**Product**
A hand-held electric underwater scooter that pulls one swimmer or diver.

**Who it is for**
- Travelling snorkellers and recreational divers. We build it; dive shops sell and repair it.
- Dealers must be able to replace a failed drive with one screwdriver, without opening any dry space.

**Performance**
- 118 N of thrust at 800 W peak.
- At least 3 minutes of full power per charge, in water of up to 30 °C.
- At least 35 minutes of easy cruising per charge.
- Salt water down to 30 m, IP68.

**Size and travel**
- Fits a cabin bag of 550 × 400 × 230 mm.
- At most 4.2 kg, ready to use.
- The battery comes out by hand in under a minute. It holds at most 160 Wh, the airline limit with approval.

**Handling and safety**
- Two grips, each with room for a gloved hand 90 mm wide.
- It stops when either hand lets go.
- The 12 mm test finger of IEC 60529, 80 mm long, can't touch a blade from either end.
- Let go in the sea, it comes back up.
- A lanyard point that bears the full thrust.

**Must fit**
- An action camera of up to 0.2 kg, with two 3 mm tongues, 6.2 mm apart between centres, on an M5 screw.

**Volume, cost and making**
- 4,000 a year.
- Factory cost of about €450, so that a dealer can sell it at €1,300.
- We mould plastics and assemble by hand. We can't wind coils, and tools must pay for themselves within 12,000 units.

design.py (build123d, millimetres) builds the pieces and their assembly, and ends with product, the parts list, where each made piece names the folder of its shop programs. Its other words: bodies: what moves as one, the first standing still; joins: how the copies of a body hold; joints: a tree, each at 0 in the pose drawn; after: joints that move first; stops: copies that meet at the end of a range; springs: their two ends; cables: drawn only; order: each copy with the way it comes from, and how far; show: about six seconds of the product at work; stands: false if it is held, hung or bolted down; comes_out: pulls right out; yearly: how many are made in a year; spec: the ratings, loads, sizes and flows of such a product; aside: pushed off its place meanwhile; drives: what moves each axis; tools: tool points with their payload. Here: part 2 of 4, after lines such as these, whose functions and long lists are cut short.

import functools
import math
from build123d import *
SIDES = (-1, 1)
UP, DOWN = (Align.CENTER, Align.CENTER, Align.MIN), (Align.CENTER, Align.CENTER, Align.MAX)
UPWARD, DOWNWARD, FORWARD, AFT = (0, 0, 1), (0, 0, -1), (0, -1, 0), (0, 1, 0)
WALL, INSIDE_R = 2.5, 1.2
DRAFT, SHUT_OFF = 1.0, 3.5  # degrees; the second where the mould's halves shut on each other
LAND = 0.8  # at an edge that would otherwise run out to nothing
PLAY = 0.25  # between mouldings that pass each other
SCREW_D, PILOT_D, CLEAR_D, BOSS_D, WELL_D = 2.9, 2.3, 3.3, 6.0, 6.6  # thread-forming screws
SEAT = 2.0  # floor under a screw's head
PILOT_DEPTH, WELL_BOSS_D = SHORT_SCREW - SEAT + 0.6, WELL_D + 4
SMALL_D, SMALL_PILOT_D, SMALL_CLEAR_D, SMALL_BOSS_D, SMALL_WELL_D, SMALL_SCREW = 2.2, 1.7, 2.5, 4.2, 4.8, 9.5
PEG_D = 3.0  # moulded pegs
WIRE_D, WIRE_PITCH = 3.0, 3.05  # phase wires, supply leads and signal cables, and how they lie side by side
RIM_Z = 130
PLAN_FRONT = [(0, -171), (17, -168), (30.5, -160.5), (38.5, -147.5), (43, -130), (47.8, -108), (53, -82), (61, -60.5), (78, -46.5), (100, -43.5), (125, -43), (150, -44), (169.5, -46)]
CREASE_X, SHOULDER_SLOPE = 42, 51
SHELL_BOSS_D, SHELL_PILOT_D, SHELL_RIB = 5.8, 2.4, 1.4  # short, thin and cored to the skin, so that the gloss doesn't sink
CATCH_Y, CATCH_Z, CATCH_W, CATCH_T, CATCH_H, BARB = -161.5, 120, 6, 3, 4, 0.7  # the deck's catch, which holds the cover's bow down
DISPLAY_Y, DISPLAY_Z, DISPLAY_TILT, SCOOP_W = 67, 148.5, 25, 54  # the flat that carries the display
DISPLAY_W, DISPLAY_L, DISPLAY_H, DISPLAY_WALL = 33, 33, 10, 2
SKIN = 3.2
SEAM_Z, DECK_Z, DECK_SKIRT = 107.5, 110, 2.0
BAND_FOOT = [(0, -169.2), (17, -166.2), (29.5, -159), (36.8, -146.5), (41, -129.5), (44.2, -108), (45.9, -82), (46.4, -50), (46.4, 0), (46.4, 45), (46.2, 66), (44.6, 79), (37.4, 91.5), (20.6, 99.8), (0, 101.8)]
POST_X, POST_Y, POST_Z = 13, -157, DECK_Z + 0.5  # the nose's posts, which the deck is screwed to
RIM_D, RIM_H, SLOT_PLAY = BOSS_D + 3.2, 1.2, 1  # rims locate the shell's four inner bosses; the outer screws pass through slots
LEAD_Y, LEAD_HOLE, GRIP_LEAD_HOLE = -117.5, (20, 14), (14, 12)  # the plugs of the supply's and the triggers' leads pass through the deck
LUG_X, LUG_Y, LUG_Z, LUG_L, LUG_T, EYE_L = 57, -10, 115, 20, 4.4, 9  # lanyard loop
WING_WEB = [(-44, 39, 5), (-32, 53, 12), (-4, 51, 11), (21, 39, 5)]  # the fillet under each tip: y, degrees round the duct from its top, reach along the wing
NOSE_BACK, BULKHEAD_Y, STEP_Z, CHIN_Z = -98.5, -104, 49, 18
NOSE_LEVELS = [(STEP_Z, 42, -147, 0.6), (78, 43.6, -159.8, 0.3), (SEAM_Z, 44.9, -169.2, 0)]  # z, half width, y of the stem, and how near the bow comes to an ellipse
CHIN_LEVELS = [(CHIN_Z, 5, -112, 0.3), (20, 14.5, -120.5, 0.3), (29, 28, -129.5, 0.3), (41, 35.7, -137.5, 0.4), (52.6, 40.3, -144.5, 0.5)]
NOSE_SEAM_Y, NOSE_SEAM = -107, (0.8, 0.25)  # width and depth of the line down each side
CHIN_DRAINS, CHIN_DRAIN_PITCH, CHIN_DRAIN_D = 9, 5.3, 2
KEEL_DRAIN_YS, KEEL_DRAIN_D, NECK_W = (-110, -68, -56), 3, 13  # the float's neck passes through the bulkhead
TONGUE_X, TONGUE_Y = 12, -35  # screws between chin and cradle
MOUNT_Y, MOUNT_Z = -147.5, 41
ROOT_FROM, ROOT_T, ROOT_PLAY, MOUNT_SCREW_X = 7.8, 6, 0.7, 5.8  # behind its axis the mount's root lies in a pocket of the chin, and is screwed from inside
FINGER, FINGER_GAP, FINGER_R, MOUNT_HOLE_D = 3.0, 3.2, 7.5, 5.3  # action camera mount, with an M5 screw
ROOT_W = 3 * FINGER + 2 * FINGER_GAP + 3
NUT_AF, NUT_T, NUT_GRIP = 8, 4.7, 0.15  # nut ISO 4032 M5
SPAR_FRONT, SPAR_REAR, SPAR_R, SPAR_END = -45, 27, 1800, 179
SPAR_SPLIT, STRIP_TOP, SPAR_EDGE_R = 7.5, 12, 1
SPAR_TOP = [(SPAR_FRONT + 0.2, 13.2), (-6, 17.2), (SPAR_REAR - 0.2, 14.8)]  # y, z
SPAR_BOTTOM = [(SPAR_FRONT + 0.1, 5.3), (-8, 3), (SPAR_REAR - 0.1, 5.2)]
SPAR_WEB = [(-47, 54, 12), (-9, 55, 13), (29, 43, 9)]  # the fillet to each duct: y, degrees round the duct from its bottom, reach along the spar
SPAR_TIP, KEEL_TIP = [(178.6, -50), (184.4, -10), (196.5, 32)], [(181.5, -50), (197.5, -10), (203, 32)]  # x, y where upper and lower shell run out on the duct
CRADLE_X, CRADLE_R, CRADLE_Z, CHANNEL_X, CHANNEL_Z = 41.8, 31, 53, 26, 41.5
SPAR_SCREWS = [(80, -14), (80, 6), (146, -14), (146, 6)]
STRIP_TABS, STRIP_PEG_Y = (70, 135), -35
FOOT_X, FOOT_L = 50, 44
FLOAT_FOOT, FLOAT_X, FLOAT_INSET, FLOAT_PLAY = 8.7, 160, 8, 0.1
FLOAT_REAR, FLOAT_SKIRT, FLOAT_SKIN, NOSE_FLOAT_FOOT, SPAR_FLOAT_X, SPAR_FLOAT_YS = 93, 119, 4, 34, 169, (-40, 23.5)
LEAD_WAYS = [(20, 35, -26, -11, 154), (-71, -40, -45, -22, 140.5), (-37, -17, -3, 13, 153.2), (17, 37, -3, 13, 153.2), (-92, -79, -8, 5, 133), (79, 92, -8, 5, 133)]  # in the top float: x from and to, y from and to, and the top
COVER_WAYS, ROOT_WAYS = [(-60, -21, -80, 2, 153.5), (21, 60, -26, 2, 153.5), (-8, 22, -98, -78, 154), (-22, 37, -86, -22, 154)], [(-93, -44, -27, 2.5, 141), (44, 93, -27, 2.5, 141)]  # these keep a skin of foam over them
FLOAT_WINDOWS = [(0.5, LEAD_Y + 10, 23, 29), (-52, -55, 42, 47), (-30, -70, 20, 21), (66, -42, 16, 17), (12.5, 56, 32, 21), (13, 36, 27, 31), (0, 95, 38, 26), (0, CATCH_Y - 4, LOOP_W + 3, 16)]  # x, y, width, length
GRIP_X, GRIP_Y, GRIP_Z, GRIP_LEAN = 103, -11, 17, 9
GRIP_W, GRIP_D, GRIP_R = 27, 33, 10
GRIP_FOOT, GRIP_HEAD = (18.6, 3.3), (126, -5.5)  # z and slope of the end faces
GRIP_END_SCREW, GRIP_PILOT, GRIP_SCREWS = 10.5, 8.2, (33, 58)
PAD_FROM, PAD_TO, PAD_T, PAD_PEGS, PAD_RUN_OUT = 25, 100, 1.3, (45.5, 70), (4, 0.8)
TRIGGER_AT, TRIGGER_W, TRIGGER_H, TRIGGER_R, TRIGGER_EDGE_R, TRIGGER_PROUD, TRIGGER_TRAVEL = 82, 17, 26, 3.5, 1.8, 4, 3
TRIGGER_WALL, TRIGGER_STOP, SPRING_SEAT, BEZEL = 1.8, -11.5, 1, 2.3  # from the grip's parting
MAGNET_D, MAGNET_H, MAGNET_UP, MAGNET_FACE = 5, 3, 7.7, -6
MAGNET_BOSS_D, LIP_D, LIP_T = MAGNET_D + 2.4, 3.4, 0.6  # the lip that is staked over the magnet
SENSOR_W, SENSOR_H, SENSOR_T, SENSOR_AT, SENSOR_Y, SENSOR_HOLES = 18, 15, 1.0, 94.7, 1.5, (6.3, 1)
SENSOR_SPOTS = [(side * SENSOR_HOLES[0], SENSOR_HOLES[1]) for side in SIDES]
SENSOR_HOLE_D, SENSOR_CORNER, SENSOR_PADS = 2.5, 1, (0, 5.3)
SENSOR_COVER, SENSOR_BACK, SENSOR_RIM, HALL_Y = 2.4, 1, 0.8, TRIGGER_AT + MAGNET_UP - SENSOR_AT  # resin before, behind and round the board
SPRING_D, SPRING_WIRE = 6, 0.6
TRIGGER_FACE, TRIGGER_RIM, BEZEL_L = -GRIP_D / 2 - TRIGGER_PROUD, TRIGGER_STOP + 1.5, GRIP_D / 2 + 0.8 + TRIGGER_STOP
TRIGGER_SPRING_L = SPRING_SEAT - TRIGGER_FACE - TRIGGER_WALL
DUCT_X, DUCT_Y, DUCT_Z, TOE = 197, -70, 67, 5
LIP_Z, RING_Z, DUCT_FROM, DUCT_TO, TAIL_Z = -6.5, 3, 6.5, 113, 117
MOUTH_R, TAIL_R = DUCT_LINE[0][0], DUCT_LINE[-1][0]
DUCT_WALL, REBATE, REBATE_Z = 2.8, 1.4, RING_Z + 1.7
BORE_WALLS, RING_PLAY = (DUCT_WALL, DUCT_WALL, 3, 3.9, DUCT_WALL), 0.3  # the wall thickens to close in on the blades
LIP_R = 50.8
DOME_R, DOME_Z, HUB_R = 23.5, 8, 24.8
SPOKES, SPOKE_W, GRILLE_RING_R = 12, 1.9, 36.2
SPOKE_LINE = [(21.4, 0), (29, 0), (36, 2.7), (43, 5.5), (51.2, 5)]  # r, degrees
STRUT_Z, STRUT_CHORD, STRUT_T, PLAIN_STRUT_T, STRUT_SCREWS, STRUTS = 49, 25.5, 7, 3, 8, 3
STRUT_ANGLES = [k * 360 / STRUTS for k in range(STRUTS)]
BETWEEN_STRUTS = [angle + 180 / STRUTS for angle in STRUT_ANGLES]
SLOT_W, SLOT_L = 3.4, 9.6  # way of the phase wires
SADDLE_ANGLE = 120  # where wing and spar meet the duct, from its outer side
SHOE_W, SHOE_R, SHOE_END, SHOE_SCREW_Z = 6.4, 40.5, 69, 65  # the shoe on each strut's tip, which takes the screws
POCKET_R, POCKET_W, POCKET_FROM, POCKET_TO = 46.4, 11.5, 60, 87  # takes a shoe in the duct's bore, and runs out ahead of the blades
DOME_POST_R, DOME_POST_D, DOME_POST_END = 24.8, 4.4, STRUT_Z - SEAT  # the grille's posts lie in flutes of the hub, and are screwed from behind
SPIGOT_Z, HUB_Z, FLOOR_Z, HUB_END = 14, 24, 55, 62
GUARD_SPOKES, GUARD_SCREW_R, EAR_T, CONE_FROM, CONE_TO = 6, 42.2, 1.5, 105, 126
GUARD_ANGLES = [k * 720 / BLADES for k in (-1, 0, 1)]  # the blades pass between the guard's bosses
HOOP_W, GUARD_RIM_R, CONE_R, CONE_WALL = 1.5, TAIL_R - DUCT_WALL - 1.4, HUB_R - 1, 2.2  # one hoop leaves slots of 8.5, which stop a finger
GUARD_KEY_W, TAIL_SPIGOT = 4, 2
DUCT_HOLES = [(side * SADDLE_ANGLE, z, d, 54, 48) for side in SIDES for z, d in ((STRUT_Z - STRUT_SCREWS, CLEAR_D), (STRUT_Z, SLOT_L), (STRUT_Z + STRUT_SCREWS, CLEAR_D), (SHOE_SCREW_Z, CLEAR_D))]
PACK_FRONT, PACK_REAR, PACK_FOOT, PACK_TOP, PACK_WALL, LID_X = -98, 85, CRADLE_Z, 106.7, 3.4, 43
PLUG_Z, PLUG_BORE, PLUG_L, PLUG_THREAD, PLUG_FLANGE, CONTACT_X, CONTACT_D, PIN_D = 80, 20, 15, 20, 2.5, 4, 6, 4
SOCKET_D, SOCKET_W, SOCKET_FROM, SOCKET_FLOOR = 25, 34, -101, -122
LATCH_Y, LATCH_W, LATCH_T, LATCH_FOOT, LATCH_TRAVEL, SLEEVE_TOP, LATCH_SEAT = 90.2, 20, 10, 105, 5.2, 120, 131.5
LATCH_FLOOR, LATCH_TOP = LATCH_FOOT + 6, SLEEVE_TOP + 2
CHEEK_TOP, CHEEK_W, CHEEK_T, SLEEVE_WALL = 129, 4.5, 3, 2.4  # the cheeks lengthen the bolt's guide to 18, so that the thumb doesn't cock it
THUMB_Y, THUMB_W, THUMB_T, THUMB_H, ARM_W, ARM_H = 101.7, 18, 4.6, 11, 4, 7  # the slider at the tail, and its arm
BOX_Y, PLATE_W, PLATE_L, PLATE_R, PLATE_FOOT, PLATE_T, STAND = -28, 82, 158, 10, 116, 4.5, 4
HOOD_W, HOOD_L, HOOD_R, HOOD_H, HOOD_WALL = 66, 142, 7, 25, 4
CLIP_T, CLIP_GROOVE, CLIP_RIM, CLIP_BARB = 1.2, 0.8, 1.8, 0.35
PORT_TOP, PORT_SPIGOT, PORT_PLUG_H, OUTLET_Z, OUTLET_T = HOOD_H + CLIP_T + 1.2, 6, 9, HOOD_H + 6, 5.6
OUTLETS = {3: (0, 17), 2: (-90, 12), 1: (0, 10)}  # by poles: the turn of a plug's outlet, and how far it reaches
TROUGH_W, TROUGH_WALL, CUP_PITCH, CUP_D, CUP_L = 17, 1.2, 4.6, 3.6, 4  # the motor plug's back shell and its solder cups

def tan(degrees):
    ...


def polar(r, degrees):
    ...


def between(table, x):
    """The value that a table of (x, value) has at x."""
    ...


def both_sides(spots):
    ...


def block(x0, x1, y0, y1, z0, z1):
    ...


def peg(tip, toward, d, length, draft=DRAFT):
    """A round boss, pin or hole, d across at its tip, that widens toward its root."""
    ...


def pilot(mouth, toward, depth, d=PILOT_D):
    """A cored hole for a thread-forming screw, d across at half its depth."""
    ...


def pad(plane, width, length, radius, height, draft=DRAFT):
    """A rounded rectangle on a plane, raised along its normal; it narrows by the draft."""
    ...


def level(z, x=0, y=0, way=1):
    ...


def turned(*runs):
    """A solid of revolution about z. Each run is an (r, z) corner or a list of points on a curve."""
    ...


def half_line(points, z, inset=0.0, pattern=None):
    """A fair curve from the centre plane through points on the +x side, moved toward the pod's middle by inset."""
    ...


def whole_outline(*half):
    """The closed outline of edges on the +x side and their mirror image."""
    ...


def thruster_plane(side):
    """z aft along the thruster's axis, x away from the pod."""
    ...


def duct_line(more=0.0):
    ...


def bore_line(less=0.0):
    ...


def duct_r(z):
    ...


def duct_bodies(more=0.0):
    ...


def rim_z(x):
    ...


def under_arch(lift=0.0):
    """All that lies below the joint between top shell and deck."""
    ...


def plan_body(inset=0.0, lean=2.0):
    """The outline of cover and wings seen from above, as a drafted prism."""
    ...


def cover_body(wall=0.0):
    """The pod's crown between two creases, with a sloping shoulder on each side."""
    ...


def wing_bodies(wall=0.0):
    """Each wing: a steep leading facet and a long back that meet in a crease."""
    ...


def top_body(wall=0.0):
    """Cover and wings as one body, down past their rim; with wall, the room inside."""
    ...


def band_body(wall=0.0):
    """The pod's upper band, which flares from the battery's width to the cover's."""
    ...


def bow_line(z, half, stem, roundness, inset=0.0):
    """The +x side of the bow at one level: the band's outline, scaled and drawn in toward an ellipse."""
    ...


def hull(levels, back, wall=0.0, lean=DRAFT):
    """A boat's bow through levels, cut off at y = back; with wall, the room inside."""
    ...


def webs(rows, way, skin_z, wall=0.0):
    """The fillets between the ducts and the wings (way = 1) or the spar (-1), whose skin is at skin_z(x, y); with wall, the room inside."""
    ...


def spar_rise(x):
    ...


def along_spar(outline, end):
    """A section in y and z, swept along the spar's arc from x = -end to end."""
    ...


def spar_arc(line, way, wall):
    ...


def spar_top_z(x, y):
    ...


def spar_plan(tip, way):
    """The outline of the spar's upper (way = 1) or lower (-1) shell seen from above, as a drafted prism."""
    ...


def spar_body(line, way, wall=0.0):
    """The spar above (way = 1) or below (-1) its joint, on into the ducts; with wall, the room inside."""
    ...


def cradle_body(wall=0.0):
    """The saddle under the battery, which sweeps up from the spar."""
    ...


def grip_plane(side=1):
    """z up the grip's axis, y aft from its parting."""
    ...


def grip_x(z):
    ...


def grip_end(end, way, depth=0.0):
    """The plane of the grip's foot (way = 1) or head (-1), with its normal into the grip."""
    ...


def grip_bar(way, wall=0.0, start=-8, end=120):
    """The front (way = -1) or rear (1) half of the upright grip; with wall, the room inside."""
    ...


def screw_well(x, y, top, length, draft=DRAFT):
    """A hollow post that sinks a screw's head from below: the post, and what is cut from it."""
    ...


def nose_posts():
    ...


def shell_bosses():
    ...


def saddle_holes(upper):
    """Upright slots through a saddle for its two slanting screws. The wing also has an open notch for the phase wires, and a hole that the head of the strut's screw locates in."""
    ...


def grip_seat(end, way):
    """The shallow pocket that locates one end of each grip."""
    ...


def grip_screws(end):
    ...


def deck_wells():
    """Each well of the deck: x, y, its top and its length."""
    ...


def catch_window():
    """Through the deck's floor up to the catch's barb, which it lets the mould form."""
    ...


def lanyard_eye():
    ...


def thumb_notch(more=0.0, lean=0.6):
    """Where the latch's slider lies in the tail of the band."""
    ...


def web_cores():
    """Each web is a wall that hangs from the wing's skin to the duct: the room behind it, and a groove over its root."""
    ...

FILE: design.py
def make_deck():
    floor_top, pad_top = DECK_Z + WALL, GRIP_HEAD[0] + 3
    with BuildPart() as deck:
        # the arched skin under the wings
        add(plan_body(0.3, -DRAFT) & under_arch())
        add(under_arch(-SKIN), mode=Mode.SUBTRACT)
        # saddles that lie on the ducts
        ends = (STRUT_Z - STRUT_SCREWS - 4, SHOE_SCREW_Z + 5.5)
        outer = [Vector(duct_r(z) + 0.1 + WALL, 0, z) for z in (ends[0], STRUT_Z, ends[1])]
        section = Wire([Edge.make_three_point_arc(*outer), *Wire.make_polygon([outer[2], (50, 0, ends[1]), (50, 0, ends[0]), outer[0]], close=False).edges()])
        saddle = (thruster_plane(-1).location * Solid.revolve(Face(section).rotate(Axis.Z, SADDLE_ANGLE - 5), 16.5, Axis.Z)).cut(under_arch(-SKIN / 2))
        add([saddle, saddle.mirror(Plane.YZ)])
        # the webs under the tips
        room, groove = web_cores()
        add([web - [room, room.mirror(Plane.YZ)] for web in webs(WING_WEB, 1, lambda x, y: rim_z(x) - SKIN)])
        add([groove, groove.mirror(Plane.YZ), *duct_bodies(0.1), *saddle_holes(True)], mode=Mode.SUBTRACT)
        # the pod's band with its floor, and the skirt that guides the battery's lid
        add(band_body() & under_arch(-1))
        room = (band_body(WALL) & block(-60, 60, -180, 110, floor_top, 140)).solid()
        add(room.fillet(INSIDE_R, room.edges().group_by(Axis.Z)[0]), mode=Mode.SUBTRACT)
        recess = Solid.make_loft([whole_outline(half_line(BAND_FOOT, z, DECK_SKIRT + more)) for z, more in ((SEAM_Z - 1, -0.1), (DECK_Z, 0))], ruled=True)
        add([recess, block(-60, 60, 68, 110, SEAM_Z - 1, DECK_Z)], mode=Mode.SUBTRACT)
        # wells for the screws of top shell and cooling plate
        wells, inner, outer = [screw_well(*well) for well in deck_wells()], shell_bosses()[:4], shell_bosses()[4:]
        add([post for post, _ in wells] + [peg((x, y, z + RIM_H), DOWNWARD, RIM_D, 1.5) for x, y, z in inner])
        add([cut for _, hollow in wells for cut in hollow] + [peg(spot, UPWARD, SHELL_BOSS_D + 2 * PLAY, 2) for spot in inner], mode=Mode.SUBTRACT)
        add([pad(level(z - SEAT, x, y), CLEAR_D + SLOT_PLAY, CLEAR_D + 0.2, CLEAR_D / 2, SEAT, 0) for x, y, z in outer], mode=Mode.SUBTRACT)
        # pockets that locate the nose's posts, with their screws' holes
        add([peg((x, y, POST_Z), way, d, 3, 0) for x, y in nose_posts() for way, d in ((DOWNWARD, BOSS_D + 2 * PLAY), (UPWARD, CLEAR_D))], mode=Mode.SUBTRACT)
        # the catch under the cover's bow, with a ramp over its barb
        front = CATCH_Y - PLAY - BARB
        catch = pad(level(CATCH_Z + CATCH_H, y=(front + CATCH_Y + CATCH_T) / 2, way=-1), CATCH_W, CATCH_Y + CATCH_T - front, 0.3, CATCH_Z + CATCH_H - DECK_Z - 1, -0.6)
        add(catch.split(Plane((0, front, CATCH_Z + LAND), z_dir=(0, 1, -tan(25)))))
        add(catch_window(), mode=Mode.SUBTRACT)
        # seats, screw pads and cable holes for the grips
        add([peg((x, y, pad_top), DOWNWARD, 8, 2.2) for x, y in grip_screws(GRIP_HEAD)])
        add(grip_seat(GRIP_HEAD, -1) + [peg((x, y, pad_top), DOWNWARD, CLEAR_D, 5, 0) for x, y in grip_screws(GRIP_HEAD)], mode=Mode.SUBTRACT)
        add([pad(level(pad_top + 1, side * grip_x(GRIP_HEAD[0]), GRIP_Y, -1), *GRIP_LEAD_HOLE, 4, 6, 0) for side in SIDES], mode=Mode.SUBTRACT)
        # the latch's sleeve, with a tall front wall for its cheeks and a slot for its arm
        add(pad(level(DECK_Z + 1, y=LATCH_Y), LATCH_W + 2 * SLEEVE_WALL, LATCH_T + 2 * SLEEVE_WALL, 3.5, SLEEVE_TOP - DECK_Z - 1))
        add(pad(level(SLEEVE_TOP, y=LATCH_Y - LATCH_T / 2 - PLAY - 1), LATCH_W - 2, 1.9, 0.4, CHEEK_TOP + LATCH_TRAVEL - SLEEVE_TOP, 0.6))
        add(pad(level(SLEEVE_TOP, y=LATCH_Y, way=-1), LATCH_W + 2 * PLAY, LATCH_T + 2 * PLAY, 1.5, SLEEVE_TOP - DECK_Z, 0.6), mode=Mode.SUBTRACT)
        add([pad(level(LATCH_TOP - ARM_H - 0.5, y=LATCH_Y + LATCH_T / 2 + 1), ARM_W + 2 * PLAY, 5, 0.3, ARM_H, -DRAFT), thumb_notch()], mode=Mode.SUBTRACT)
        # hole for the supply leads, and slots that let water to the cooling plate
        add([pad(level(DECK_Z, y=LEAD_Y), *LEAD_HOLE, 4, WALL, -DRAFT)] + [pad(level(DECK_Z, y=BOX_Y + y), 44, 4, 1.9, WALL) for y in (-60, -30, 0, 30, 60)], mode=Mode.SUBTRACT)
        # lanyard loop, under a window that lets the mould form its eye
        add(pad(level(RIM_Z - 1.5, LUG_X, LUG_Y, -1), LUG_T, LUG_L, 1.2, RIM_Z - 1.5 - LUG_Z))
        add(lanyard_eye(), mode=Mode.SUBTRACT)
    return deck.part


@functools.cache
def nose_body(wall=0.0):
    """The bow with the chin that runs back to the cradle; with wall, the room inside."""
    chin = hull(CHIN_LEVELS, SPAR_FRONT - 0.3 - wall, wall).solid()
    if wall >= WALL:
        chin = chin.fillet(INSIDE_R, chin.faces().sort_by(Axis.Y)[-1].edges().sort_by(Axis.Z)[:-1])
    return hull(NOSE_LEVELS, NOSE_BACK + bool(wall), wall, -0.6).fuse(chin)


def mount_screws():
    return both_sides([(MOUNT_SCREW_X, MOUNT_Y + ROOT_FROM + ROOT_T / 2)])


def mount_pocket(wall=0.0):
    """Under the nose's step, open below and in front; with wall, the housing round it."""
    front, back, top = MOUNT_Y - 3, MOUNT_Y + ROOT_FROM + ROOT_T + ROOT_PLAY + wall, STEP_Z + WALL * bool(wall)
    return pad(level(top, y=(front + back) / 2, way=-1), ROOT_W + 2 * (PLAY + wall), back - front, 1 + wall, top - CHIN_LEVELS[2][0], -0.6)


def tongue_bosses():
    return [(side * TONGUE_X, TONGUE_Y, CHANNEL_Z) for side in SIDES]


def chin_drains():
    """A row round the chin's front, and some in the keel."""
    line = bow_line(*CHIN_LEVELS[2])
    bow = [(p.X, p.Y) for p in (line.position_at(k / 100) for k in range(50))]
    row = [(k - (CHIN_DRAINS - 1) / 2) * CHIN_DRAIN_PITCH for k in range(CHIN_DRAINS)]
    spots = [(x, between(bow, abs(x)), CHIN_DRAIN_D) for x in row] + [(0, y, KEEL_DRAIN_D) for y in KEEL_DRAIN_YS]
    return [peg((x, y, CHIN_Z - 1), UPWARD, d, 20, 0) for x, y, d in spots]


def make_nose():
    height, front = SEAM_Z - CHIN_Z, BULKHEAD_Y - WALL
    with BuildPart() as nose:
        add(nose_body())
        add(nose_body(WALL), mode=Mode.SUBTRACT)
        # bulkhead, notched for the battery socket and the float, with a grooved rail at each side for the socket's plate
        inside = [pad(level(CHIN_Z, y=BULKHEAD_Y - 1.1), 100, 3.3, 1, height, 0.5)]
        inside += [pad(level(CHIN_Z, side * (SOCKET_W / 2 + 0.2), front - 2), 6.4, 8, 1.5, height, 0.5) for side in SIDES]
        add([nose_body(WALL / 2) & piece for piece in inside])
        cuts = [pad(level(SEAM_Z + 1, y=front - 1.1, way=-1), SOCKET_W + 1.2, WALL + 1.1, 0.3, height, 0.5), pad(level(CHIN_Z, y=BULKHEAD_Y - 1), NECK_W, 8, 0.5, PLUG_Z - CHIN_Z, -0.5)]
        add([nose_body(WALL) & cut for cut in cuts], mode=Mode.SUBTRACT)
        with BuildSketch(Plane.XZ.offset(-BULKHEAD_Y - 2)):
            with Locations((0, PLUG_Z)):
                Circle(SOCKET_D / 2 + 0.1)
                Trapezoid(SOCKET_D + 1.4, 32, 89, rotation=180, align=(Align.CENTER, Align.MAX))
        extrude(amount=5, mode=Mode.SUBTRACT)
        # posts for the deck's screws, cored down to the hull
        room = nose_body(WALL / 2).fuse(block(-20, 20, POST_Y - 4, POST_Y + 4, SEAM_Z - 5, POST_Z + 1))
        add([room & peg((x, y, POST_Z), DOWNWARD, BOSS_D, 40, 0.6) for x, y in nose_posts()])
        add([pilot((x, y, POST_Z), DOWNWARD, 22, PILOT_D - 0.15) for x, y in nose_posts()], mode=Mode.SUBTRACT)
        # the camera mount's pocket
        add(nose_body(WALL / 2) & mount_pocket(SEAT))
        add([mount_pocket(), *(peg((x, y, STEP_Z), UPWARD, CLEAR_D, WALL + 1, 0) for x, y in mount_screws())], mode=Mode.SUBTRACT)
        # the tongue that lies in the cradle's channel
        add(pad(level(CHANNEL_Z, y=(SPAR_FRONT - 2.6 + TONGUE_Y + 6) / 2), 2 * TONGUE_X + 14, TONGUE_Y + 6 - SPAR_FRONT + 2.6, 1.5, WALL))
        add(pad(level(CHANNEL_Z + WALL, y=SPAR_FRONT - 1.5), 2 * TONGUE_X + 18, 6, 0.5, 12, -DRAFT), mode=Mode.SUBTRACT)
        add([peg((x, y, z + PILOT_DEPTH + 1.5), DOWNWARD, BOSS_D, PILOT_DEPTH) for x, y, z in tongue_bosses()])
        add([peg(spot, UPWARD, PILOT_D, PILOT_DEPTH - 0.2, 0) for spot in tongue_bosses()], mode=Mode.SUBTRACT)
        # the seam down each side
        width, depth = NOSE_SEAM
        add(block(-50, 50, NOSE_SEAM_Y - width / 2, NOSE_SEAM_Y + width / 2, CHIN_LEVELS[-1][0] + 3, SEAM_Z) - hull(NOSE_LEVELS, NOSE_BACK, depth), mode=Mode.SUBTRACT)
        add(chin_drains(), mode=Mode.SUBTRACT)
    return nose.part


def nut_pocket():
    """The mount's nut is pressed in here; the camera's screw draws it on to the pocket's floor."""
    seat = 1.5 * FINGER + FINGER_GAP
    with BuildPart() as pocket:
        with BuildSketch(Plane.YZ.offset(seat)):
            RegularPolygon((NUT_AF - NUT_GRIP) / 2, 6, major_radius=False)
        extrude(amount=NUT_T)
        add(peg((-seat - 1, 0, 0), (1, 0, 0), MOUNT_HOLE_D - 0.1, 2 * seat + 2, 0.55))
    return pocket.part


def root_cores():
    """In the mount's root: two pilot holes, and a core between them."""
    top, middle = STEP_Z - MOUNT_Z, ROOT_FROM + ROOT_T / 2
    depth = top + FINGER_R - SEAT
    return [pad(level(top, y=middle, way=-1), 5, 2.4, 1, depth, 0.6), *(pilot((x, middle, top), DOWNWARD, depth, PILOT_D - 0.1) for x, _ in mount_screws())]


def make_camera_mount():
    """Three fingers of the usual action camera mount, which point forward; the origin is on the axis of its M5 screw."""
    top, pitch, middle = STEP_Z - MOUNT_Z, FINGER + FINGER_GAP, ROOT_FROM + ROOT_T / 2
    with BuildPart() as mount:
        # fingers and root are drafted up and down from the axis
        for way in SIDES:
            add([pad(level(0, x, 0, way), FINGER + 0.06, 2 * ROOT_FROM + 4, 0.3, top, 0.55) for x in (-pitch, 0, pitch)])
        with BuildSketch(Plane.YZ.offset(-ROOT_W / 2)):
            Circle(FINGER_R)
            Polygon((0, -FINGER_R), (middle, -FINGER_R), (middle, FINGER_R), (0, FINGER_R), align=None)
        extrude(amount=ROOT_W, mode=Mode.INTERSECT)
        add([pad(level(0, y=middle, way=way), ROOT_W, ROOT_T, 1, height, 0.6) for way, height in ((-1, FINGER_R), (1, top))])
        # the boss for the nut
        with BuildSketch(Plane.YZ.offset(pitch)):
            Circle(6.4)
        extrude(amount=FINGER / 2 + 3.6, taper=DRAFT)
        add([nut_pocket(), *root_cores()], mode=Mode.SUBTRACT)
    return mount.part


@functools.cache
def upper_spar_body(wall=0.0):
    """The spar above its joint, with the cradle and the fillets to the ducts; with wall, the room inside."""
    chord = pad(level(SPAR_SPLIT + spar_rise(SPAR_END), y=(SPAR_FRONT + SPAR_REAR) / 2), 2 * DUCT_X, SPAR_REAR - SPAR_FRONT - 2 * (wall + SPAR_EDGE_R + 0.3), 1, 30)
    fillets = [web & chord for web in webs(SPAR_WEB, -1, spar_top_z, wall)]
    return (spar_body(SPAR_TOP, 1, wall) & spar_plan(SPAR_TIP, 1)).fuse(cradle_body(wall), *fillets).cut(*duct_bodies(0.1 + wall))


def spar_screws():
    return [(x, y, SPAR_SPLIT + spar_rise(x)) for x, y in both_sides(SPAR_SCREWS)]


def strip_section(play=0.0):
    front, back, ledge = SPAR_FRONT - 0.2 - 4 * play, SPAR_FRONT + 1.8 + play, SPAR_SPLIT + 2 + play
    low = SPAR_SPLIT - 4 * play
    return Wire.make_polygon([(0, front, low), (0, front + 0.15, STRIP_TOP), (0, back, STRIP_TOP), (0, back + 0.1, ledge), (0, back + 2, ledge), (0, back + 2.1, low)])


def make_upper_spar():
    pad_foot = GRIP_FOOT[0] - 3
    with BuildPart() as spar:
        add(upper_spar_body())
        add([upper_spar_body(WALL), along_spar(strip_section(PLAY), DUCT_X), *saddle_holes(False)], mode=Mode.SUBTRACT)
        add(upper_spar_body(WALL / 2) & Compound([peg(spot, UPWARD, BOSS_D, 12) for spot in spar_screws()]))
        add([pilot(spot, UPWARD, PILOT_DEPTH) for spot in spar_screws()], mode=Mode.SUBTRACT)
        # seats for the grips, on a floor of their own
        floor = pad(grip_end(GRIP_FOOT, 1, -WALL), GRIP_W + 5, GRIP_D + 4, GRIP_R + 2, WALL - 0.3, -20)
        add([floor, floor.mirror(Plane.YZ)] + [peg((x, y, pad_foot), UPWARD, 8, 1.5) for x, y in grip_screws(GRIP_FOOT)])
        add(grip_seat(GRIP_FOOT, 1) + [peg((x, y, pad_foot), UPWARD, CLEAR_D, 5, 0) for x, y in grip_screws(GRIP_FOOT)], mode=Mode.SUBTRACT)
        add([peg((x, TONGUE_Y, CHANNEL_Z), DOWNWARD, CLEAR_D, WALL, 0) for x in (-TONGUE_X, TONGUE_X)], mode=Mode.SUBTRACT)
    return spar.part


def strip_pegs():
    return [(x, STRIP_PEG_Y, SPAR_SPLIT + spar_rise(x)) for x, in both_sides([(x,) for x in STRIP_TABS])]


def make_lower_spar():
    with BuildPart() as spar:
        add(spar_body(SPAR_BOTTOM, -1) & spar_plan(KEEL_TIP, -1))
        add([spar_body(SPAR_BOTTOM, -1, WALL), *duct_bodies(0.1)], mode=Mode.SUBTRACT)
        # feet
        for side in SIDES:
            with BuildPart(mode=Mode.PRIVATE) as foot:
                add(pad(level(6, side * FOOT_X, -9, -1), 4, FOOT_L, 1.9, 6, 6))
                fillet(foot.edges().group_by(Axis.Z)[0], 1)
            add(foot.part)
        wells = [screw_well(x, y, z, 2.8) for x, y, z in spar_screws()]
        add([post for post, _ in wells] + [peg((x, y, z + 1.2), DOWNWARD, BOSS_D + 3.2, 1.5) for x, y, z in spar_screws()])
        add([cut for _, hollow in wells for cut in hollow] + [peg(spot, UPWARD, BOSS_D + 2 * PLAY, 2) for spot in spar_screws()], mode=Mode.SUBTRACT)
        # pegs for the strip, and drains
        add([peg((x, y, z + 2.4), DOWNWARD, PEG_D, 3.6) for x, y, z in strip_pegs()])
        add([pad(level(0, x, -6), 2.5, 14, 1, 14, 0) for x in (-120, -25, -10, 10, 25, 120)], mode=Mode.SUBTRACT)
    return spar.part


def make_spar_strip():
    with BuildPart() as strip:
        add(along_spar(strip_section(), SPAR_END))
        add(duct_bodies(0.1), mode=Mode.SUBTRACT)
        # tabs that drop over the lower spar's pegs: one hole locates the strip, the others are slots
        sheet = along_spar(Wire.make_polygon([(0, y, z) for y, z in ((-50, SPAR_SPLIT + 0.1), (-20, SPAR_SPLIT + 0.1), (-20, SPAR_SPLIT + 1.8), (-50, SPAR_SPLIT + 1.8))]), SPAR_END)
        add(sheet & Compound([pad(level(z - 2, x, y - 2.2), 9, 12, 2, 6) for x, y, z in strip_pegs()]))
        (x, y, z), *others = strip_pegs()
        add([peg((x, y, z + 4), DOWNWARD, PEG_D + PLAY, 6, 0), *(pad(level(z - 2, x, y), PEG_D + PLAY + 2 * SLOT_PLAY, PEG_D + PLAY, PEG_D / 2, 6, 0) for x, y, z in others)], mode=Mode.SUBTRACT)
    return strip.part


# Floats of rigid closed-cell foam, 100 kg/m3, which crushes at three times the pressure of 30 m. With them it comes up in the sea at 3.55 kg, but not yet at 3.7 kg

@functools.cache
def top_float_body():
    """Before its pockets and windows are cut; the display lies in a hollow of its top."""
    front, ends = PLAN_FRONT[0][1], (BOX_Y - PLATE_L / 2 - 1, BOX_Y + PLATE_L / 2 + 1)
    within = lambda half, start, end, z, way, height=50, draft=DRAFT: pad(level(z, y=(start + end) / 2, way=way), 2 * half, end - start, 4, height, draft)
    with BuildPart() as foam:
        wings = plan_body(FLOAT_INSET, SHUT_OFF) & pad(level(100, y=-10), 2 * FLOAT_X + 2, 140, 6, 80, SHUT_OFF)
        add(top_body(WALL + FLOAT_PLAY) & wings.fuse(within(CREASE_X + 4.5, front - 5, FLOAT_REAR, RIM_Z - 1, 1, draft=SHUT_OFF)))
        add(under_arch(0.4), mode=Mode.SUBTRACT)
        band = band_body(WALL + 2 * PLAY).split(level(DECK_Z + WALL + PLAY))
        add([band & within(CREASE_X + 3, start, end, RIM_Z + 0.8, -1) for start, end in ((front - 5, ends[0]), (ends[1], FLOAT_REAR - 0.2))])
        add(band & within(CREASE_X + 7, COVER_WAYS[0][2] + 15, ends[1] + 5, RIM_Z + 0.7, -1, RIM_Z + 0.7 - FLOAT_SKIRT))
        add(pad(level(RIM_Z + 1.5, y=DISPLAY_Y), DISPLAY_W + 1.5, DISPLAY_L + 15, 3, 35, -SHUT_OFF), mode=Mode.SUBTRACT)
    return foam.part


def make_top_float():
    """Fills the cover, the wings and the band round the electronics box, the display and the cables."""
    with BuildPart() as foam:
        add(top_float_body())
        add(float_pockets() + float_holes(), mode=Mode.SUBTRACT)
    return foam.part


def float_pockets():
    """In the underside: for the box, its plugs, which the float keeps down, and their leads."""
    plate_top = PLATE_FOOT + PLATE_T
    roof = plate_top + HOOD_H
    below = lambda x0, x1, y0, y1, top: pad(level(top, (x0 + x1) / 2, (y0 + y1) / 2, -1), x1 - x0, y1 - y0, 3, top - DECK_Z, -DRAFT)
    box = [pad(level(top, y=BOX_Y, way=-1), width + 1.2, length + 1.2, radius, top - DECK_Z, -DRAFT) for width, length, radius, top in ((HOOD_W, HOOD_L, HOOD_R, roof + 0.5), (PLATE_W, PLATE_L + 1, 3, plate_top + HOOD_WALL + 3))]
    over = PORT_TOP + PORT_PLUG_H + 0.4
    plugs = [BOX * place * oval(poles, CLIP_RIM + 1.2, HOOD_H - 1, over, DRAFT) for poles, place in ports()]
    for poles, place in ports():
        turn, reach = OUTLETS[poles]
        plugs.append(BOX * place * Rot(0, 0, turn) * pad(level(over - 1, y=reach / 2 + 1, way=-1), TROUGH_W + 2 if poles == 3 else OUTLET_T + 5, reach + 2, 2, 13, -DRAFT))
    skin = WALL + FLOAT_PLAY + FLOAT_SKIN
    ways = [below(*way) for way in LEAD_WAYS] + [body & below(*way) for body, way in zip([cover_body(skin)] * len(COVER_WAYS) + wing_bodies(skin), COVER_WAYS + ROOT_WAYS)]
    heads = [peg((x, y, DECK_Z + WALL + 3), DOWNWARD, WELL_D, 4) for x, y in nose_posts()]
    return [*box, *plugs, *ways, *heads, under_arch(7.8) & pad(level(105, y=-19.5), 2 * FLOAT_X + 20, 13.5, 1, 40)]


def float_holes():
    """Round the shell's bosses and its loop, the latch, the rising supply leads and the left phase wires; and over the display's plug and the loop of its lead, which a hand reaches before the shell is down."""
    holes = [peg((x, y, 170), DOWNWARD, WELL_BOSS_D, 60) for x, y, _ in shell_bosses()]
    return holes + [pad(level(DECK_Z, x, y), width, length, 4, 60) for x, y, width, length in FLOAT_WINDOWS]

def nose_float_rooms():
    """Open above: round the socket and the turn of its leads, the posts, the rails and the bulkhead, and under the battery."""
    foot, front = PLUG_Z - SOCKET_D / 2 - 4, BULKHEAD_Y - WALL - 0.7
    rooms = [pad(level(foot, y=SOCKET_FLOOR + 7), SOCKET_D + 5, 35, 3, 50, -DRAFT), pad(level(foot + 12, y=SOCKET_FLOOR - 14), 14, 22, 4, 40, -DRAFT)]
    rooms += [pad(level(PLUG_Z - 6, x, y - 7), BOSS_D + 1.4, BOSS_D + 15.4, BOSS_D / 2, 40, -0.6) for x, y in nose_posts()]
    rooms += [pad(level(CHIN_Z, side * (SOCKET_W / 2 + 0.2), front - 0.9), 7, 9.4, 1, 95, -0.6) for side in SIDES]
    rooms += [pad(level(CHIN_Z, side * (NECK_W / 2 + 24.5), BULKHEAD_Y - 1.1), 50, 4.2, 0.5, 95, -0.6) for side in SIDES]
    return [*rooms, pad(level(PACK_FOOT - FLOAT_PLAY, y=front + 40), 100, 80, 1, 60, -0.6)]


def nose_float_body(bow_end=BULKHEAD_Y, lean=DRAFT):
    wall = WALL + FLOAT_PLAY
    return hull(NOSE_LEVELS, bow_end, wall, lean).fuse(hull(CHIN_LEVELS, SPAR_FRONT - wall - INSIDE_R, wall))


def make_nose_float():
    """Fills bow and chin. It keeps clear of the drains and of the camera mount's housing and screws."""
    back = MOUNT_Y + ROOT_FROM + ROOT_T + ROOT_PLAY + SEAT + 0.6
    with BuildPart() as foam:
        add(nose_float_body())
        split(bisect_by=level(DECK_Z - PLAY), keep=Keep.BOTTOM)
        add(nose_float_rooms(), mode=Mode.SUBTRACT)
        add([pad(level(STEP_Z + WALL + 3, y=back - 10, way=-1), ROOT_W + 2 * SEAT + 2, 20, 2, 30, -DRAFT), pad(level(NOSE_FLOAT_FOOT, y=back - 2, way=-1), 70, 20, 2, 20, -DRAFT)], mode=Mode.SUBTRACT)
    return foam.part


def make_spar_float():
    """Fills the cradle and runs out along the spar into its fillets."""
    wall, (front, rear) = WALL + FLOAT_PLAY, SPAR_FLOAT_YS
    top, bottom = spar_arc(SPAR_TOP, 1, wall), spar_arc(SPAR_BOTTOM, -1, wall)
    section = Wire([Edge.make_three_point_arc(*top), Edge.make_line(top[2], bottom[2]), Edge.make_three_point_arc(*bottom[::-1]), Edge.make_line(bottom[0], top[0])])
    with BuildPart() as foam:
        add(along_spar(section, SPAR_END) & pad(level(0, y=(front + rear) / 2), 2 * SPAR_FLOAT_X, rear - front, 4, 40, 0))
        add([web & pad(level(FLOAT_FOOT, y=(front + rear) / 2), 2 * SPAR_FLOAT_X - 1, rear - front - 2, 4, 40) for web in webs(SPAR_WEB, -1, spar_top_z, wall)])
        add(duct_bodies(0.1 + wall), mode=Mode.SUBTRACT)
        add(cradle_body(wall) & pad(level(FLOAT_FOOT), 116, -2 * (SPAR_FRONT + 4.2), 2, CRADLE_Z))
        # room for the strip's tabs, the grips' seats, the spar's wells and the heads of screws
        add([pad(level(0, x, y - 3), 11, 17, 2, 30, 0) for x, y, _ in strip_pegs()], mode=Mode.SUBTRACT)
        seat = pad(grip_end(GRIP_FOOT, 1, -WALL - 0.8), GRIP_W + 8, GRIP_D + 12, 4, 6, -8)
        add([seat, seat.mirror(Plane.YZ)] + [peg((x, y, 0), UPWARD, WELL_BOSS_D + 1, 30, 0) for x, y, _ in spar_screws()], mode=Mode.SUBTRACT)
        add([peg((x, y, 0), UPWARD, 8.6, 30, 0) for x, y in grip_screws(GRIP_FOOT)], mode=Mode.SUBTRACT)
        add([peg((side * TONGUE_X, TONGUE_Y, CHANNEL_Z - wall - 2.6), UPWARD, WELL_D, 4) for side in SIDES], mode=Mode.SUBTRACT)
    return foam.part


# ---------------------------------------------------------------- Grips

def grip_half(way, wall=0.0):
    """The right grip's front (way = -1) or rear (1) half between its end faces; with wall, the room inside."""
    half = grip_plane().location * grip_bar(way, wall)
    for end, inward in ((GRIP_FOOT, 1), (GRIP_HEAD, -1)):
        face = grip_end(end, inward, wall)
        half = half.split(Plane(face.origin, z_dir=face.z_dir - Vector(0, way * tan(DRAFT) * bool(wall), 0)))
    return half


def on_grip(across, y, up):
    return grip_plane().from_local_coords((across, y, up))


def grip_face(y, up, way=-1):
    """A plane across the right grip, facing forward or aft."""
    return Plane(on_grip(0, y, up), x_dir=grip_plane().x_dir, z_dir=(0, way, 0))


def grip_shell(way):
    """One half of the right grip, with a screw block at each end and a notch for the trigger's cable."""
    depth = GRIP_D / 2
    with BuildPart() as half:
        add(grip_half(way))
        add(grip_half(way, WALL), mode=Mode.SUBTRACT)
        for end, inward in ((GRIP_FOOT, 1), (GRIP_HEAD, -1)):
            x, z = grip_x(end[0]), end[0]
            root = Plane((x, GRIP_Y + way * depth, z + inward * 4), x_dir=(1, 0, 0), z_dir=(0, -way, 0))
            add(pad(root, BOSS_D + 0.4, 10, 1, depth - GRIP_END_SCREW + BOSS_D / 2) & grip_half(way, WALL / 2))
            add(peg((x, GRIP_Y + way * GRIP_END_SCREW, z - inward), (0, 0, inward), PILOT_D, GRIP_PILOT, 0), mode=Mode.SUBTRACT)
        add(peg((grip_x(GRIP_HEAD[0]), GRIP_Y, GRIP_HEAD[0] + 2), DOWNWARD, WIRE_D + 2, 6, 0), mode=Mode.SUBTRACT)
    return half.part


def grip_lips(play=0.0):
    """The tongues along both edges of the rear half; with play, their rebates in the front half."""
    inner = GRIP_W / 2 - WALL
    return [grip_plane().location * block(*sorted((side * (inner - 4 * play), side * (inner + 1.1 + play))), -1.5 - play, 0.5, 9 - play, 99 + play) for side in SIDES]


def make_right_grip_front():
    depth = GRIP_D / 2
    with BuildPart() as half:
        add(grip_shell(-1))
        add(grip_lips(0.1), mode=Mode.SUBTRACT)
        # bezel and guide of the trigger
        add(pad(grip_face(TRIGGER_STOP, TRIGGER_AT), TRIGGER_W + 2 * BEZEL, TRIGGER_H + 2 * BEZEL, TRIGGER_R + BEZEL, BEZEL_L, 3))
        add(pad(grip_face(TRIGGER_STOP + 4, TRIGGER_AT), TRIGGER_W + 2 * PLAY + 0.1, TRIGGER_H + 2 * PLAY + 0.1, TRIGGER_R + PLAY, 12, 0.6), mode=Mode.SUBTRACT)
        for up in GRIP_SCREWS:
            add(peg(on_grip(0, 0, up), FORWARD, BOSS_D, depth - 1.5, 0.6))
            add(pilot(on_grip(0, 0, up), FORWARD, depth - WALL), mode=Mode.SUBTRACT)
        # the fine line down the front
        add(pad(grip_face(0.3 - depth, 34), 0.6, 62, 0.25, 1, -25), mode=Mode.SUBTRACT)
    return half.part


def make_right_grip_back():
    depth = GRIP_D / 2
    with BuildPart() as half:
        add(grip_shell(1))
        add(grip_lips())
        # two screw wells and the spring's seat, all cored from behind
        wells = [(up, 0) for up in GRIP_SCREWS] + [(TRIGGER_AT, SPRING_SEAT - 1.5)]
        add([peg(on_grip(0, y, up), AFT, WELL_D + 3, depth - y) & grip_plane().location * grip_bar(1, WALL / 2).fuse(block(-9, 9, -2, 1, 0, 110)) for up, y in wells])
        add([peg(on_grip(0, SEAT + SPRING_SEAT * (up == TRIGGER_AT), up), AFT, WELL_D, depth, 0.8) for up, _ in wells], mode=Mode.SUBTRACT)
        add([peg(on_grip(0, depth, up), FORWARD, PEG_D, WALL, 0) for up in PAD_PEGS], mode=Mode.SUBTRACT)
        add([peg(on_grip(0, 0, up), AFT, CLEAR_D, 3, 0) for up in GRIP_SCREWS] + [peg(on_grip(0, SPRING_SEAT, TRIGGER_AT), FORWARD, SPRING_D + 0.4, 2)], mode=Mode.SUBTRACT)
        # room and bosses for the potted sensor board
        add(pad(grip_face(SENSOR_Y + SENSOR_BACK + 0.2, SENSOR_AT), 12, SENSOR_H + 2 * SENSOR_RIM + 0.4, 1, 4, -DRAFT), mode=Mode.SUBTRACT)
        spots = [on_grip(side * SENSOR_HOLES[0], SENSOR_Y + SENSOR_BACK, SENSOR_AT + SENSOR_HOLES[1]) for side in SIDES]
        add([peg(spot, AFT, SMALL_BOSS_D, depth, 0.6) & grip_half(1, WALL / 2) for spot in spots])
        add([pilot(spot, AFT, 8, SMALL_PILOT_D) for spot in spots], mode=Mode.SUBTRACT)
    return half.part


def mirrored(part, about=Plane.YZ):
    with BuildPart() as other:
        add(part)
        mirror(about=about, mode=Mode.REPLACE)
    return other.part


def make_left_grip_front():
    return mirrored(make_right_grip_front())


def make_left_grip_back():
    return mirrored(make_right_grip_back())


def make_grip_pad():
    """The palm pad: barbed pegs hold it, and plugs close the screw wells."""
    depth = GRIP_D / 2
    with BuildPart() as cover:
        add(grip_bar(1, -PAD_T, PAD_FROM, PAD_TO))
        for end in (0, -1):
            face = cover.faces().sort_by(Axis.Z)[end]
            chamfer(face.edges().sort_by(Axis.Y)[1:], *PAD_RUN_OUT[::-1], reference=face)
        add([grip_bar(1), block(-20, 20, -1, 7.5, 0, 120)], mode=Mode.SUBTRACT)
        for up in (*GRIP_SCREWS, TRIGGER_AT):
            add(peg((0, depth - 4, up), AFT, WELL_D + 0.25, 4.5, 0.8))
            add(peg((0, depth, up), FORWARD, 3.8, 4), mode=Mode.SUBTRACT)
        barb = turned((0, -0.5), (PEG_D / 2, -0.5), (PEG_D / 2, WALL + 0.05), (PEG_D / 2 + 0.4, WALL + 0.05), (PEG_D / 2 - 0.4, WALL + 1.8), (0, WALL + 1.8))
        add([Plane((0, depth, up), z_dir=FORWARD).location * barb for up in PAD_PEGS])
    return cover.part


def trigger_with(lip_d, lip_t):
    """In the grip's frame, with z = 0 at the button's middle. A rim of that bore and height stands round the magnet's pocket."""
    inside, rim = TRIGGER_FACE + TRIGGER_WALL, TRIGGER_RIM
    facing = lambda y, z=0: Plane((0, y, z), x_dir=(1, 0, 0), z_dir=FORWARD)
    with BuildPart() as button:
        add(pad(facing(rim), TRIGGER_W + 0.1, TRIGGER_H + 0.1, TRIGGER_R, rim - TRIGGER_FACE, 0.6))
        fillet(button.edges().group_by(Axis.Y)[0], TRIGGER_EDGE_R)
        add(pad(facing(rim), 9, TRIGGER_H + 4, 1, 1.5))  # ears that stop it in the grip
        add(pad(facing(rim), TRIGGER_W - 2 * TRIGGER_WALL, TRIGGER_H - 2 * TRIGGER_WALL, TRIGGER_R - TRIGGER_WALL, rim - inside, 0.6), mode=Mode.SUBTRACT)
        stem = SPRING_SEAT - TRIGGER_TRAVEL
        add(peg((0, stem, 0), FORWARD, 3.5, stem - inside + 0.5, 0.6))
        add(peg((0, MAGNET_FACE + lip_t, MAGNET_UP), FORWARD, MAGNET_BOSS_D, MAGNET_FACE + lip_t - inside + 0.5, 0.6))
        add([peg((0, MAGNET_FACE, MAGNET_UP), way, d, depth, 0) for way, d, depth in ((FORWARD, MAGNET_D + 0.05, MAGNET_H), (AFT, lip_d, lip_t))], mode=Mode.SUBTRACT)
        add(peg((0, inside, MAGNET_UP), AFT, MAGNET_D - 1.4, MAGNET_FACE - inside - 1, 0.6), mode=Mode.SUBTRACT)
    return button.part


def make_trigger():
    return trigger_with(LIP_D, LIP_T)


def coil_spring(length):
    with BuildPart() as spring:
        Cylinder(SPRING_D / 2, length, align=UP)
        Cylinder(SPRING_D / 2 - SPRING_WIRE, length, align=UP, mode=Mode.SUBTRACT)
    return spring.part


def make_trigger_spring():
    return coil_spring(TRIGGER_SPRING_L)


def bare_board(width, length, thickness, holes, hole_d, corner):
    with BuildPart() as board:
        with BuildSketch():
            RectangleRounded(width, length, corner)
            with Locations(*holes):
                Circle(hole_d / 2, mode=Mode.SUBTRACT)
        extrude(amount=thickness)
    return board.part


def make_sensor_board():
    return bare_board(SENSOR_W, SENSOR_H, SENSOR_T, SENSOR_SPOTS, SENSOR_HOLE_D, SENSOR_CORNER)


def make_sensor_potting():
    """Resin cast round the board, its soldered joints and the end of the cable's jacket; the screws bear on it."""
    cable_end = Vector(SENSOR_PADS[0], SENSOR_PADS[1] - 1, SENSOR_T + WIRE_D / 2 - 0.1)
    with BuildPart() as resin:
        add(pad(level(-SENSOR_BACK), SENSOR_W + 2 * SENSOR_RIM, SENSOR_H + 2 * SENSOR_RIM, SENSOR_CORNER + SENSOR_RIM, SENSOR_BACK + SENSOR_T + SENSOR_COVER))
        add(peg(cable_end - Vector(0, 1), AFT, WIRE_D + 2.4, 7, 0))
        add([make_sensor_board(), peg(cable_end, AFT, WIRE_D, 7, 0), pad(level(SENSOR_T, y=HALL_Y + 1), 3.6, 5.4, 0.3, 1.9, 0)], mode=Mode.SUBTRACT)
        add([peg((*spot, -SENSOR_BACK), UPWARD, SENSOR_HOLE_D + 0.1, 6, 0) for spot in SENSOR_SPOTS], mode=Mode.SUBTRACT)
    return resin.part


# ---------------------------------------------------------------- Thrusters

def radial(angle, r, z):
    """A plane at radius r, facing away from the axis, with its y along the axis."""
    return Plane((*polar(r, angle), z), x_dir=(*polar(1, angle + 90), 0), z_dir=(*polar(1, angle), 0))


def axial(angle, r, z, way=-1):
    """A plane at radius r, facing forward or aft, with its x away from the axis."""
    return Plane((*polar(r, angle), z), x_dir=(*polar(1, angle), 0), z_dir=(0, 0, way))


def drilled(holes):
    """Holes toward the axis, each an angle, z, diameter, and the radii at which it starts and ends."""
    return [Solid.make_cylinder(d / 2, start - end, radial(angle, end, z)) for angle, z, d, start, end in holes]


@functools.cache
def moulded_duct():
    with BuildPart() as duct:
        add(turned(duct_line(), bore_line()[::-1]))
        with Locations((0, 0, DUCT_FROM)):
            Cylinder(MOUTH_R - DUCT_WALL + REBATE, 2.7, align=UP, mode=Mode.SUBTRACT)
        # bosses for the outlet guard
        for angle in GUARD_ANGLES:
            add(pad(axial(angle, GUARD_SCREW_R + 1, DUCT_TO), SMALL_WELL_D + 2, SMALL_WELL_D, SMALL_WELL_D / 2 - 0.1, 9))
            add(peg((*polar(GUARD_SCREW_R, angle), DUCT_TO), DOWNWARD, SMALL_PILOT_D, 7, 0), mode=Mode.SUBTRACT)
        # pockets that clock the motor base and stop it
        for angle in STRUT_ANGLES:
            rib = pad(axial(angle, POCKET_R + 1.7, POCKET_TO), 3.4, POCKET_W, 0.6, POCKET_TO - POCKET_FROM, 0.6)
            add(rib - pad(axial(angle, POCKET_R, SHOE_END), 12, SHOE_W - 0.2, 0.5, SHOE_END - POCKET_FROM + 1, -3.5))
    return duct.part


def with_holes(moulding, holes):
    with BuildPart() as piece:
        add(moulding)
        add(drilled(holes), mode=Mode.SUBTRACT)
    return piece.part


def make_duct():
    return with_holes(moulded_duct(), DUCT_HOLES)


def make_inlet_ring():
    """The trim ring: a spigot enters the duct, and a rebate takes the grille."""
    inner = MOUTH_R - DUCT_WALL
    with BuildPart() as ring:
        add(turned((MOUTH_R - 0.2, RING_Z), (MOUTH_R, DUCT_FROM), (inner + REBATE - RING_PLAY, DUCT_FROM), (inner + REBATE - RING_PLAY - 0.05, DUCT_FROM + 2.5),
                   (inner, DUCT_FROM + 2.5), (inner - 0.1, REBATE_Z), (inner + REBATE - 0.1, REBATE_Z), (inner + REBATE, RING_Z)))
    return ring.part


def make_tail_ring():
    """Its spigot enters the duct and is clocked between the bosses; a notch keys the guard."""
    bore, seat, tip = TAIL_R - DUCT_WALL, DUCT_TO + EAR_T, DUCT_TO - TAIL_SPIGOT
    with BuildPart() as ring:
        add(turned((TAIL_R, DUCT_TO), [(TAIL_R - 0.3, TAIL_Z - 1.4), (TAIL_R - 0.7, TAIL_Z - 0.4), (TAIL_R - 1.5, TAIL_Z)], (bore + 0.1, TAIL_Z), (bore, seat),
                   (bore - 1.7, seat), (bore - 1.7, tip), (bore - PLAY - 0.4, tip), (bore - PLAY, tip + 0.4), (bore - PLAY, DUCT_TO)))
        add([pad(axial(angle, GUARD_SCREW_R + 1.5, DUCT_TO), SMALL_WELL_D + 2, SMALL_WELL_D + 2 * PLAY, 0.5, TAIL_SPIGOT, 0) for angle in GUARD_ANGLES], mode=Mode.SUBTRACT)
        add(pad(axial(180, bore - 2, seat), 3.9, GUARD_KEY_W + 2 * PLAY, 0.2, seat - tip, 0), mode=Mode.SUBTRACT)
        with BuildSketch(Plane.XY.offset(DUCT_TO)):
            with Locations(*[Location(polar(GUARD_SCREW_R + 0.7, angle), angle) for angle in GUARD_ANGLES]):
                RectangleRounded(SMALL_WELL_D + 1.4, SMALL_WELL_D + 3, 2)
        extrude(amount=EAR_T)
        add([peg((*polar(GUARD_SCREW_R, angle), DUCT_TO), UPWARD, SMALL_CLEAR_D, EAR_T, 0) for angle in GUARD_ANGLES], mode=Mode.SUBTRACT)
    return ring.part


def hoop(r, width, start, end):
    """A ring between two heights, narrowing toward the second."""
    less = abs(end - start) * tan(1.5)
    return turned((r - width / 2, start), (r + width / 2, start), (r + width / 2 - less, end), (r - width / 2 + less, end))


def spoke(points, start, end):
    """A vane along a curve through (r, degrees), narrowing from start to end."""
    sections = []
    for z, width in ((start, SPOKE_W), (end, SPOKE_W - 2 * abs(end - start) * tan(1.5))):
        flanks = [Edge.make_spline([Vector(*polar(r, angle), z) + Vector(0, way * width / 2) for r, angle in points], parameters=[r for r, _ in points]) for way in SIDES]
        sections.append(Wire([flanks[0], Edge.make_line(flanks[0] @ 1, flanks[1] @ 1), flanks[1].reversed(), Edge.make_line(flanks[1] @ 0, flanks[0] @ 0)]))
    return Solid.make_loft(sections, ruled=True)


def dome_body(wall=0.0):
    """The motor's nose, which blends into the shoulder of its skirt; with wall, the room inside."""
    r, shoulder = DOME_R - wall, RING_Z + wall
    ball = [(0, DOME_Z - r), (r * math.sqrt(0.5), DOME_Z - r * math.sqrt(0.5)), (math.sqrt(r * r - (DOME_Z - RING_Z) ** 2), RING_Z)]
    if wall:
        dome = turned(ball, (HUB_R - wall + 0.1, shoulder), (HUB_R - wall + 0.3, HUB_Z + 1), (0, HUB_Z + 1))
    else:
        dome = turned(ball, (HUB_R + 0.3, shoulder), (HUB_R, HUB_Z), (0, HUB_Z))
    corner = dome.edges().filter_by(GeomType.CIRCLE).filter_by_position(Axis.Z, shoulder - 0.1, shoulder + 0.1).sort_by(SortBy.RADIUS)[0]
    return dome.fillet(WALL if wall else INSIDE_R, [corner])


def dome_posts(play=0.0):
    """Along the grille's skirt and on behind it; with play, their flutes."""
    return [peg((*polar(DOME_POST_R, angle), DOME_POST_END), DOWNWARD, DOME_POST_D + 2 * play, DOME_POST_END - RING_Z, 0.55) for angle in BETWEEN_STRUTS]


def make_right_grille():
    inner = MOUTH_R - DUCT_WALL
    with BuildPart() as grille:
        lip = [(MOUTH_R - 0.25, RING_Z), (MOUTH_R - 1, -1.8), (LIP_R + 0.8, LIP_Z + 0.7)]
        edge = [(LIP_R + 0.8, LIP_Z + 0.7), (LIP_R - 0.3, LIP_Z), (LIP_R - 1.3, LIP_Z + 0.9)]
        add(turned(lip, edge, (LIP_R - 1.45, RING_Z), (LIP_R - 1, RING_Z + 1.5), (inner + REBATE - RING_PLAY - 0.1, RING_Z + 1.5), (inner + REBATE - RING_PLAY, RING_Z)))
        vane = spoke(SPOKE_LINE, RING_Z, LIP_Z + 2)
        vane = vane & turned((20, RING_Z), (20, 0), [(26, -0.3), (38, -1.6), (52, LIP_Z + 2.4)], (52, RING_Z))
        add([dome_body(), hoop(GRILLE_RING_R, SPOKE_W, RING_Z, -0.6), *(vane.rotate(Axis.Z, k * 360 / SPOKES) for k in range(SPOKES))])
        add(dome_body(WALL), mode=Mode.SUBTRACT)
        add(dome_posts())
        add([pilot((*polar(DOME_POST_R, angle), DOME_POST_END), DOWNWARD, 12, SMALL_PILOT_D) for angle in BETWEEN_STRUTS], mode=Mode.SUBTRACT)
    return grille.part


def make_left_grille():
    return mirrored(make_right_grille(), Plane.XZ)


def cone_body(wall=0.0):
    """The tail cone behind the propeller; with wall, the room inside."""
    r, widest = CONE_R - wall, DUCT_TO + EAR_T
    front = (r - 0.15, CONE_FROM) if not wall else (r + 0.2, CONE_FROM - 1)
    return turned((0, front[1]), front, [(r, widest), (0.85 * r, widest + 0.55 * (CONE_TO - wall - widest)), (0.5 * r, widest + 0.88 * (CONE_TO - wall - widest)), (0.2 * r, CONE_TO - wall)], (0, CONE_TO - wall))


def make_outlet_guard():
    front = DUCT_TO + EAR_T
    with BuildPart() as guard:
        with BuildSketch(Plane.XY.offset(front)):
            with PolarLocations(GUARD_RIM_R, GUARD_SPOKES):
                Rectangle(GUARD_RIM_R - CONE_R + 5, SPOKE_W, align=(Align.MAX, Align.CENTER))
        extrude(amount=4, taper=1.5)
        add([cone_body(), hoop(GUARD_RIM_R, SPOKE_W, front, front + 4.4), hoop((GUARD_RIM_R - SPOKE_W / 2 + CONE_R) / 2, HOOP_W, front, front + 3.4)])
        add(cone_body(CONE_WALL), mode=Mode.SUBTRACT)
        add(pad(axial(180, GUARD_RIM_R - 0.1, front), HOOP_W, GUARD_KEY_W, 0.4, EAR_T))
        # seats of the screws
        spots = [polar(GUARD_SCREW_R, angle) for angle in GUARD_ANGLES]
        add([pad(axial(angle, GUARD_SCREW_R - 0.3, front, 1), SMALL_WELL_D + 0.2, SMALL_WELL_D + 1.2, 1.5, SEAT) for angle in GUARD_ANGLES])
        add([pad(axial(angle, GUARD_SCREW_R + 1.5, front + SEAT, 1), SMALL_WELL_D + 3, SMALL_WELL_D, 2, 4, -DRAFT) for angle in GUARD_ANGLES] + [peg((*spot, front), UPWARD, SMALL_CLEAR_D, 3, 0) for spot in spots], mode=Mode.SUBTRACT)
    return guard.part


def base_window(angle):
    """The way through the base's floor behind each strut, for water and the phase wires."""
    return pad(axial(angle, 17.4, HUB_END + 1), 8.4, 12.4, 2.5, HUB_END + 1 - STRUT_Z + SLOT_L / 2, 3)


def wire_slot(end=52):
    return pad(radial(0, 17, STRUT_Z), SLOT_W, SLOT_L, SLOT_W / 2 - 0.1, end - 17, -0.5)


def duct_bore(play=0.05):
    return turned((0, DUCT_FROM), bore_line(play), (0, DUCT_TO))
